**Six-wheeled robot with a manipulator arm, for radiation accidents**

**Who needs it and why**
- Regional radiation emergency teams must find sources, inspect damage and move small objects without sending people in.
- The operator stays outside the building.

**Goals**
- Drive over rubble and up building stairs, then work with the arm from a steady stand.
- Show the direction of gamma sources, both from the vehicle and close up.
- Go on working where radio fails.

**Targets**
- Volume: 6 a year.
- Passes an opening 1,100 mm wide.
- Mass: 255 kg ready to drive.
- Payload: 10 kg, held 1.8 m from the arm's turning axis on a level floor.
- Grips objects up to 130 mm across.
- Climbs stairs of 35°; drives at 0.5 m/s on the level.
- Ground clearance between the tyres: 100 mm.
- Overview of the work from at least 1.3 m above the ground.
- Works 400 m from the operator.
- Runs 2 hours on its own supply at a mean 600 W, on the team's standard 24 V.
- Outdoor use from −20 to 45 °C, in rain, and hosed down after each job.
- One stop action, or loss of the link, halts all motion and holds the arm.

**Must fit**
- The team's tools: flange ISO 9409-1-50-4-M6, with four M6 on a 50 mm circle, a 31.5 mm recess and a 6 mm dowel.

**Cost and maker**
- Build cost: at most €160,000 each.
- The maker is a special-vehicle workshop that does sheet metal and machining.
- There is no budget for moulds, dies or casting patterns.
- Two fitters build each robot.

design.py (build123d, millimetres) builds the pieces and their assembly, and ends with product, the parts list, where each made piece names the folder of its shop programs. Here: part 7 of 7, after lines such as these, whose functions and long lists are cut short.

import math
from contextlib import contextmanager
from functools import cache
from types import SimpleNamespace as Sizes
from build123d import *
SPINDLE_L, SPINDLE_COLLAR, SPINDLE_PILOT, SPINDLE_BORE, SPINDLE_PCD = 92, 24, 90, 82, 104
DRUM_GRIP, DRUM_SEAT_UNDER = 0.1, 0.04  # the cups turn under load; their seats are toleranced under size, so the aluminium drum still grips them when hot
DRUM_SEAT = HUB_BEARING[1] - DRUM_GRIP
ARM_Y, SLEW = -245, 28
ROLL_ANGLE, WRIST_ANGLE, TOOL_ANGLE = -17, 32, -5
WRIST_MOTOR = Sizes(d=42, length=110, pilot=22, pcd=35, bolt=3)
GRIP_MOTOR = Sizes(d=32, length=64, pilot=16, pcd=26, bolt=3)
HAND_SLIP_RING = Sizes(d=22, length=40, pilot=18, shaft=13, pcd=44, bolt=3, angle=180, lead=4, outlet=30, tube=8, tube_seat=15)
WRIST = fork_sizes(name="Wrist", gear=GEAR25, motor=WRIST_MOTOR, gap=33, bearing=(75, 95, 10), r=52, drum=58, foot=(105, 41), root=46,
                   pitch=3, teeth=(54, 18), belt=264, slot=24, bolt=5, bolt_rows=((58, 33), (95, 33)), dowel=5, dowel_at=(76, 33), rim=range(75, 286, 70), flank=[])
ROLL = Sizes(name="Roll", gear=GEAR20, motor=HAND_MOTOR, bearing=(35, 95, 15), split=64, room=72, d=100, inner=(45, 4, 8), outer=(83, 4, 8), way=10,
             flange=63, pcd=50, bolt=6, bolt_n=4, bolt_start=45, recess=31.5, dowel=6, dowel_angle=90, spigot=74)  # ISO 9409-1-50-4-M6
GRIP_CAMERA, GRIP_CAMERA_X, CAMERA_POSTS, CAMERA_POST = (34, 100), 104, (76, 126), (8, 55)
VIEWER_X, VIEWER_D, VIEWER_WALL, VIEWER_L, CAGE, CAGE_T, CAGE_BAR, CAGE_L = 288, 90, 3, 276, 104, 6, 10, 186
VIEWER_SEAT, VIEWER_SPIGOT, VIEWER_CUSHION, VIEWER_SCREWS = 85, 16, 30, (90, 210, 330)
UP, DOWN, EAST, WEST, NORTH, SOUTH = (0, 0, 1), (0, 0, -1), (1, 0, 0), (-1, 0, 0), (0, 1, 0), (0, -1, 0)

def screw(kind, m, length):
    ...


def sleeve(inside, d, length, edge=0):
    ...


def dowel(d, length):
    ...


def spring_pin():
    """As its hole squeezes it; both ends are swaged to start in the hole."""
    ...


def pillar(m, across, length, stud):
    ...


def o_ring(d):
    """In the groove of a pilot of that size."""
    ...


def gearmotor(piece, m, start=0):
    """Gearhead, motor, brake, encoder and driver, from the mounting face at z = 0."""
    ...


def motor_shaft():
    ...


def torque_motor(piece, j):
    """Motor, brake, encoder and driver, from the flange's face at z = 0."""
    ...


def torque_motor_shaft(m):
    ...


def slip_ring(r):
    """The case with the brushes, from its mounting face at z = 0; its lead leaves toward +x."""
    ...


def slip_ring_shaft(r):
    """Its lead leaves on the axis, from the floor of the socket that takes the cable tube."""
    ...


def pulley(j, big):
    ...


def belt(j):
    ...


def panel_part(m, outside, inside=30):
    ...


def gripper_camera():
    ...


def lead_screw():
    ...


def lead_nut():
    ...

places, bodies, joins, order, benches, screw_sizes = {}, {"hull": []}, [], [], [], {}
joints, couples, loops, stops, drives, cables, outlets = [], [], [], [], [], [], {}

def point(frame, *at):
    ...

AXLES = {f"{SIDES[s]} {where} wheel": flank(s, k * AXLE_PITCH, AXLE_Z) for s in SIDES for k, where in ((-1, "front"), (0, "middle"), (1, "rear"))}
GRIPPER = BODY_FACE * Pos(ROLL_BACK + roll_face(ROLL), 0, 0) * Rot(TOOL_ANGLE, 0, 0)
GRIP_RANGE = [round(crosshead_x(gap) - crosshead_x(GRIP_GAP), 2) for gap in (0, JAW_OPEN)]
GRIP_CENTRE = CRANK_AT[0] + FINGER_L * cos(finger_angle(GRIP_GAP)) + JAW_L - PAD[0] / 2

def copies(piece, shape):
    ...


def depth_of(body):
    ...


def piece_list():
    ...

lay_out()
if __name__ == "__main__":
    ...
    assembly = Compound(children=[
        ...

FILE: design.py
        *copies("Wrist pitch motor", gearmotor("Wrist pitch motor", WRIST_MOTOR)),  # Wrist pitch motor
        *copies("Wrist pitch motor shaft", motor_shaft()),  # Wrist pitch motor shaft
        *copies("Pulley 54T", pulley(WRIST, True)),  # Pulley 54T
        *copies("Pulley 18T", pulley(WRIST, False)),  # Pulley 18T
        *copies("Wrist belt", belt(WRIST)),  # Wrist belt
        *copies("Gripper roll motor", torque_motor("Gripper roll motor", ROLL)),  # Gripper roll motor
        *copies("Gripper roll motor shaft", torque_motor_shaft(ROLL.motor)),  # Gripper roll motor shaft
        *copies("Roll slip ring", slip_ring(HAND_SLIP_RING)),  # Roll slip ring
        *copies("Roll slip ring shaft", slip_ring_shaft(HAND_SLIP_RING)),  # Roll slip ring shaft
        *copies("Grip motor", gearmotor("Grip motor", GRIP_MOTOR, 45)),  # Grip motor
        *copies("Grip lead screw", lead_screw()),  # Grip lead screw
        *copies("Grip nut", lead_nut()),  # Grip nut
        *copies("Gripper camera", gripper_camera()),  # Gripper camera
        *copies("Camera post", pillar(4, *CAMERA_POST, 8)),  # Camera post
        *copies("Collimated detector", sleeve(0, VIEWER_D - 2 * VIEWER_WALL - 0.3, VIEWER_L - VIEWER_SPIGOT - VIEWER_CUSHION + 2, 1)),  # Collimated detector
        *copies("Viewer antenna", panel_part(12, [(17, 0), (17, 6), (11, 8), (9, 48)], 8)),  # Viewer antenna
        *copies("Viewer switch", panel_part(12, [(18, 0), (18, 4), (12, 4), (12, 7)], 8)),  # Viewer switch
        *copies("Viewer cushion", sleeve(68, 83, VIEWER_CUSHION)),  # Viewer cushion
        *copies("Viewer O-ring", o_ring(VIEWER_SEAT)),  # Viewer O-ring
        *copies("Button screw M3x6", screw("Button", 3, 6)),  # Button screw M3x6
        *copies("Button screw M3x8", screw("Button", 3, 8)),  # Button screw M3x8
        *copies("Button screw M3x10 dry", screw("Button", 3, 10)),  # Button screw M3x10 dry
        *copies("Button screw M4x8", screw("Button", 4, 8)),  # Button screw M4x8
        *copies("Button screw M4x10 dry", screw("Button", 4, 10)),  # Button screw M4x10 dry
        *copies("Button screw M5x12", screw("Button", 5, 12)),  # Button screw M5x12
        *copies("Button screw M5x12 dry", screw("Button", 5, 12)),  # Button screw M5x12 dry
        *copies("Button screw M6x10", screw("Button", 6, 10)),  # Button screw M6x10
        *copies("Button screw M6x12", screw("Button", 6, 12)),  # Button screw M6x12
        *copies("Button screw M6x16", screw("Button", 6, 16)),  # Button screw M6x16
        *copies("Cap screw M3x5", screw("Cap", 3, 5)),  # Cap screw M3x5
        *copies("Cap screw M3x6", screw("Cap", 3, 6)),  # Cap screw M3x6
        *copies("Cap screw M3x8", screw("Cap", 3, 8)),  # Cap screw M3x8
        *copies("Cap screw M3x10", screw("Cap", 3, 10)),  # Cap screw M3x10
        *copies("Cap screw M3x12", screw("Cap", 3, 12)),  # Cap screw M3x12
        *copies("Cap screw M3x14 dry", screw("Cap", 3, 14)),  # Cap screw M3x14 dry
        *copies("Cap screw M3x16", screw("Cap", 3, 16)),  # Cap screw M3x16
        *copies("Cap screw M3x20", screw("Cap", 3, 20)),  # Cap screw M3x20
        *copies("Cap screw M4x8", screw("Cap", 4, 8)),  # Cap screw M4x8
        *copies("Cap screw M4x12", screw("Cap", 4, 12)),  # Cap screw M4x12
        *copies("Cap screw M4x16", screw("Cap", 4, 16)),  # Cap screw M4x16
        *copies("Cap screw M4x20", screw("Cap", 4, 20)),  # Cap screw M4x20
        *copies("Cap screw M4x25", screw("Cap", 4, 25)),  # Cap screw M4x25
        *copies("Cap screw M4x60", screw("Cap", 4, 60)),  # Cap screw M4x60
        *copies("Cap screw M4x70", screw("Cap", 4, 70)),  # Cap screw M4x70
        *copies("Cap screw M5x12", screw("Cap", 5, 12)),  # Cap screw M5x12
        *copies("Cap screw M5x16", screw("Cap", 5, 16)),  # Cap screw M5x16
        *copies("Cap screw M5x20", screw("Cap", 5, 20)),  # Cap screw M5x20
        *copies("Cap screw M5x25", screw("Cap", 5, 25)),  # Cap screw M5x25
        *copies("Cap screw M5x40", screw("Cap", 5, 40)),  # Cap screw M5x40
        *copies("Cap screw M5x70", screw("Cap", 5, 70)),  # Cap screw M5x70
        *copies("Cap screw M5x85", screw("Cap", 5, 85)),  # Cap screw M5x85
        *copies("Cap screw M6x10", screw("Cap", 6, 10)),  # Cap screw M6x10
        *copies("Cap screw M6x12", screw("Cap", 6, 12)),  # Cap screw M6x12
        *copies("Cap screw M6x16", screw("Cap", 6, 16)),  # Cap screw M6x16
        *copies("Cap screw M6x20", screw("Cap", 6, 20)),  # Cap screw M6x20
        *copies("Cap screw M6x25", screw("Cap", 6, 25)),  # Cap screw M6x25
        *copies("Cap screw M6x40", screw("Cap", 6, 40)),  # Cap screw M6x40
        *copies("Cap screw M8x16", screw("Cap", 8, 16)),  # Cap screw M8x16
        *copies("Cap screw M8x20", screw("Cap", 8, 20)),  # Cap screw M8x20
        *copies("Cap screw M8x25", screw("Cap", 8, 25)),  # Cap screw M8x25
        *copies("Cap screw M8x35", screw("Cap", 8, 35)),  # Cap screw M8x35
        *copies("Cap screw M8x45", screw("Cap", 8, 45)),  # Cap screw M8x45
        *copies("Cap screw M10x25", screw("Cap", 10, 25)),  # Cap screw M10x25
        *copies("Cap screw M10x35", screw("Cap", 10, 35)),  # Cap screw M10x35
        *copies("Cap screw M10x75", screw("Cap", 10, 75)),  # Cap screw M10x75
        *copies("Countersunk screw M3x10", screw("Countersunk", 3, 10)),  # Countersunk screw M3x10
        *copies("Countersunk screw M3x12", screw("Countersunk", 3, 12)),  # Countersunk screw M3x12
        *copies("Countersunk screw M4x10", screw("Countersunk", 4, 10)),  # Countersunk screw M4x10
        *copies("Countersunk screw M4x12", screw("Countersunk", 4, 12)),  # Countersunk screw M4x12
        *copies("Countersunk screw M5x16", screw("Countersunk", 5, 16)),  # Countersunk screw M5x16
        *copies("Countersunk screw M6x20", screw("Countersunk", 6, 20)),  # Countersunk screw M6x20
        *copies("Countersunk screw M10x30", screw("Countersunk", 10, 30)),  # Countersunk screw M10x30
        *copies("Set screw M4x8", screw("Set", 4, 8)),  # Set screw M4x8
        *copies("Set screw M4x10", screw("Set", 4, 10)),  # Set screw M4x10
        *copies("Dowel 5x20", dowel(5, 20)),  # Dowel 5x20
        *copies("Dowel 6x16", dowel(6, 16)),  # Dowel 6x16
        *copies("Dowel 6x20", dowel(6, 20)),  # Dowel 6x20
        *copies("Dowel 8x16", dowel(8, 16)),  # Dowel 8x16
        *copies("Dowel 8x20", dowel(8, 20)),  # Dowel 8x20
        *copies("Dowel 8x50", dowel(8, 50)),  # Dowel 8x50
        *copies("Dowel 8x60", dowel(8, 60)),  # Dowel 8x60
        *copies("Spring pin", spring_pin()),  # Spring pin
    ])
    product = {
        "name": "Six-wheeled emergency robot with manipulator arm",
        "yearly": 6,
        "pieces": piece_list(),
        "bodies": bodies,
        "joins": joins,
        "joints": sorted(joints, key=lambda j: depth_of(j["moves"])),
        "stops": stops,
        "loops": loops,
        "couples": couples,
        "drives": drives,
        "tolerances": {"Hub drum": {"general": "ISO 2768-mK", "features": [{"at": [DRUM_SEAT / 2, 0, z], "size": [-DRUM_SEAT_UNDER, 0]} for z in (SPINDLE_COLLAR, SPINDLE_L)]}},
        # Load chart, the viewer's 3.5 kg included, with the rocker locks set, as they are whenever the arm is out of its stowed pose: 10 kg at any reach on a level floor;
        # on a slope of 10 degrees, 10 kg to 0.5 m from the turret, or the viewer alone to 0.9 m. The tilt sensor stops the arm beyond that.
        "tools": [{"on": "Gripper base-1", "at": point(GRIPPER, GRIP_CENTRE, 0, 0), "payload_kg": 10}],
        "rolls": {"along": SOUTH, "wheels": [[name, f"Tyre-{k + 1}"] for k, name in enumerate(AXLES)]},
        # Tether: 800 V, 0.9 A, from a console that switches it off when its insulation fails or the converter's modem falls silent; it passes the reel's slip ring, leaves the axle outside the stay, and goes down through the rail.
        #   It ends in the isolated converter, its earth braid on a lug on the hull floor. The converter's power-line modem carries commands and video, and has an Ethernet lead to the computer.
        # Battery rail: two 12.8 V 60 Ah lithium iron phosphate blocks in series, 25.6 V, 125 A, by 25 mm2 leads through main fuse and isolator. The converter adds 28 V 20 A by a 30 A fuse ahead of the isolator,
        #   so the isolator parts every load from both sources. Battery, converter and stop board each have a minus lead to the bus block.
        # Drive rail: 24 V, 125 A, from the isolator through line contactor and main contactor to the bus block. Every motor hangs on it.
        #   The line contactor closes first and charges the drivers through the resistor, at 26 A; the computer closes the main contactor once they report 21 V.
        #   Fuses of the bus block: 30 A for each wheel drive and for the CAN hub and 40 A for the arm bus, all on 4 mm2; 10 A for the junction box, on 1 mm2.
        # Control rail: 24 V, 3 A, from the isolator through a 5 A fuse and the stop board, for the computer, the safety relay and the contactors' coils.
        # 12 V rail: 1 A, made on the stop board, for radio and beacon. 5 V: 20 mA from each of three motors' drivers for its encoder board, by a 4 mm cable.
        # Stop button: its two contacts are the two channels of the safety relay, which is fed through the computer's watchdog relay. One contact of it feeds each contactor's coil, and two
        #   the enable line, without which every driver blocks its bridge and cuts its brakes' supply, whatever the rail holds. Springs then set all brakes and locks.
        #   The relay closes again only on a reset that the operator sends, and only if the mirror contacts of both contactors show them open.
        # CAN and enable: from computer and safety relay to the CAN hub, and from there in two terminated chains to the wheel drives, by the terminal strip to arm and mast head,
        #   and in the cable of each other motor. Ethernet with PoE: a lead each from the computer to deck camera and pendant socket, and by the strip's couplers to survey and gripper camera.
        # Six wheel motors with brake and encoder: a wheel drive each (30 A, 60 A peak; the motor takes 24 A, 40 A peak), by a 9 mm cable with 3 x 2.5 mm2 through hull gland and rocker or beam.
        # Two rocker locks: the second brake output of a wheel drive each, by two spare cores of that wheel's cable and a 4 mm lead.
        # All other motors have their drivers built in, each with its brake output. From the CAN hub, by 5 and 6 mm cables: turret and reel on 16 A and 1.5 mm2;
        #   mast motor, level wind, search detector and mast head on 4 A and 0.5 mm2.
        # Arm bus: 10 mm, 2 x 4 mm2 for 150 C, CAN, enable and Ethernet, through the turret's 40 A slip ring and cable tube to its splitter, and on to the elbow's and the nose's; the six motors take 33 A at most.
        #   Each branch has its electronic fuse in the splitter: 16 A on 1.5 mm2 for the shoulder motor, and for the elbow motor with the brake chopper; 12 A on 1 mm2 for the forearm roll motor;
        #   20 A on 2.5 mm2 for the wrist's splitter, with the signals in a second cable; from there 12 A on 1 mm2 for the wrist motor, and for the hand, which takes 11 A at its peak.
        #   The hand's cable goes to the gripper roll motor, on at the same section through a 15 A slip ring and its cable tube to the grip motor, and its Ethernet from there to the camera.
        #   The shoulder's driver reads the probe in its case, by a 3 mm lead to the turret's splitter.
        # Tilt servo, survey camera and search detector are reached through the slip rings of the servos that turn them.
        # The junction box's two sockets, each behind a 5 A fuse, give 24 V to charge the viewer, and 24 V and Ethernet for a hand pendant.
        # Viewer: its own cells, with switch, charging socket and antenna in the heel; it reports to the radio modem.
        "cables": cables,
        "order": order,
        "show": [
            {"move": {"roll": 450, "turret": SLEW, "search detector": 170, "reel": 260, "level wind": 3}, "seconds": 1.3},
            {"move": {"mast": 80, "shoulder": 60, "elbow": 75, "camera pan": -50, "search detector": -60}, "seconds": 1.3},
            {"move": {"shoulder": 115, "elbow": 100, "turret": SLEW + 25, "wrist pitch": -50, "camera tilt": 25}, "seconds": 1.2},
            {"move": {"shoulder": 135, "elbow": 105, "turret": SLEW - 10, "forearm roll": -90 - ROLL_ANGLE, "wrist pitch": 60 - WRIST_ANGLE, "gripper roll": 90}, "seconds": 1.5},
            {"move": {"jaws": GRIP_RANGE[1]}, "seconds": 0.7},
        ],
        "spec": {"grams": 255000, "size": [1000, None, None], "volts": 24, "watts": 600, "run_hours": 2, "use": "vehicle, outdoor", "celsius": [-20, 45],
                 "mates": [["Roll flange-1", f"PCD {ROLL.pcd}"]]},
    }
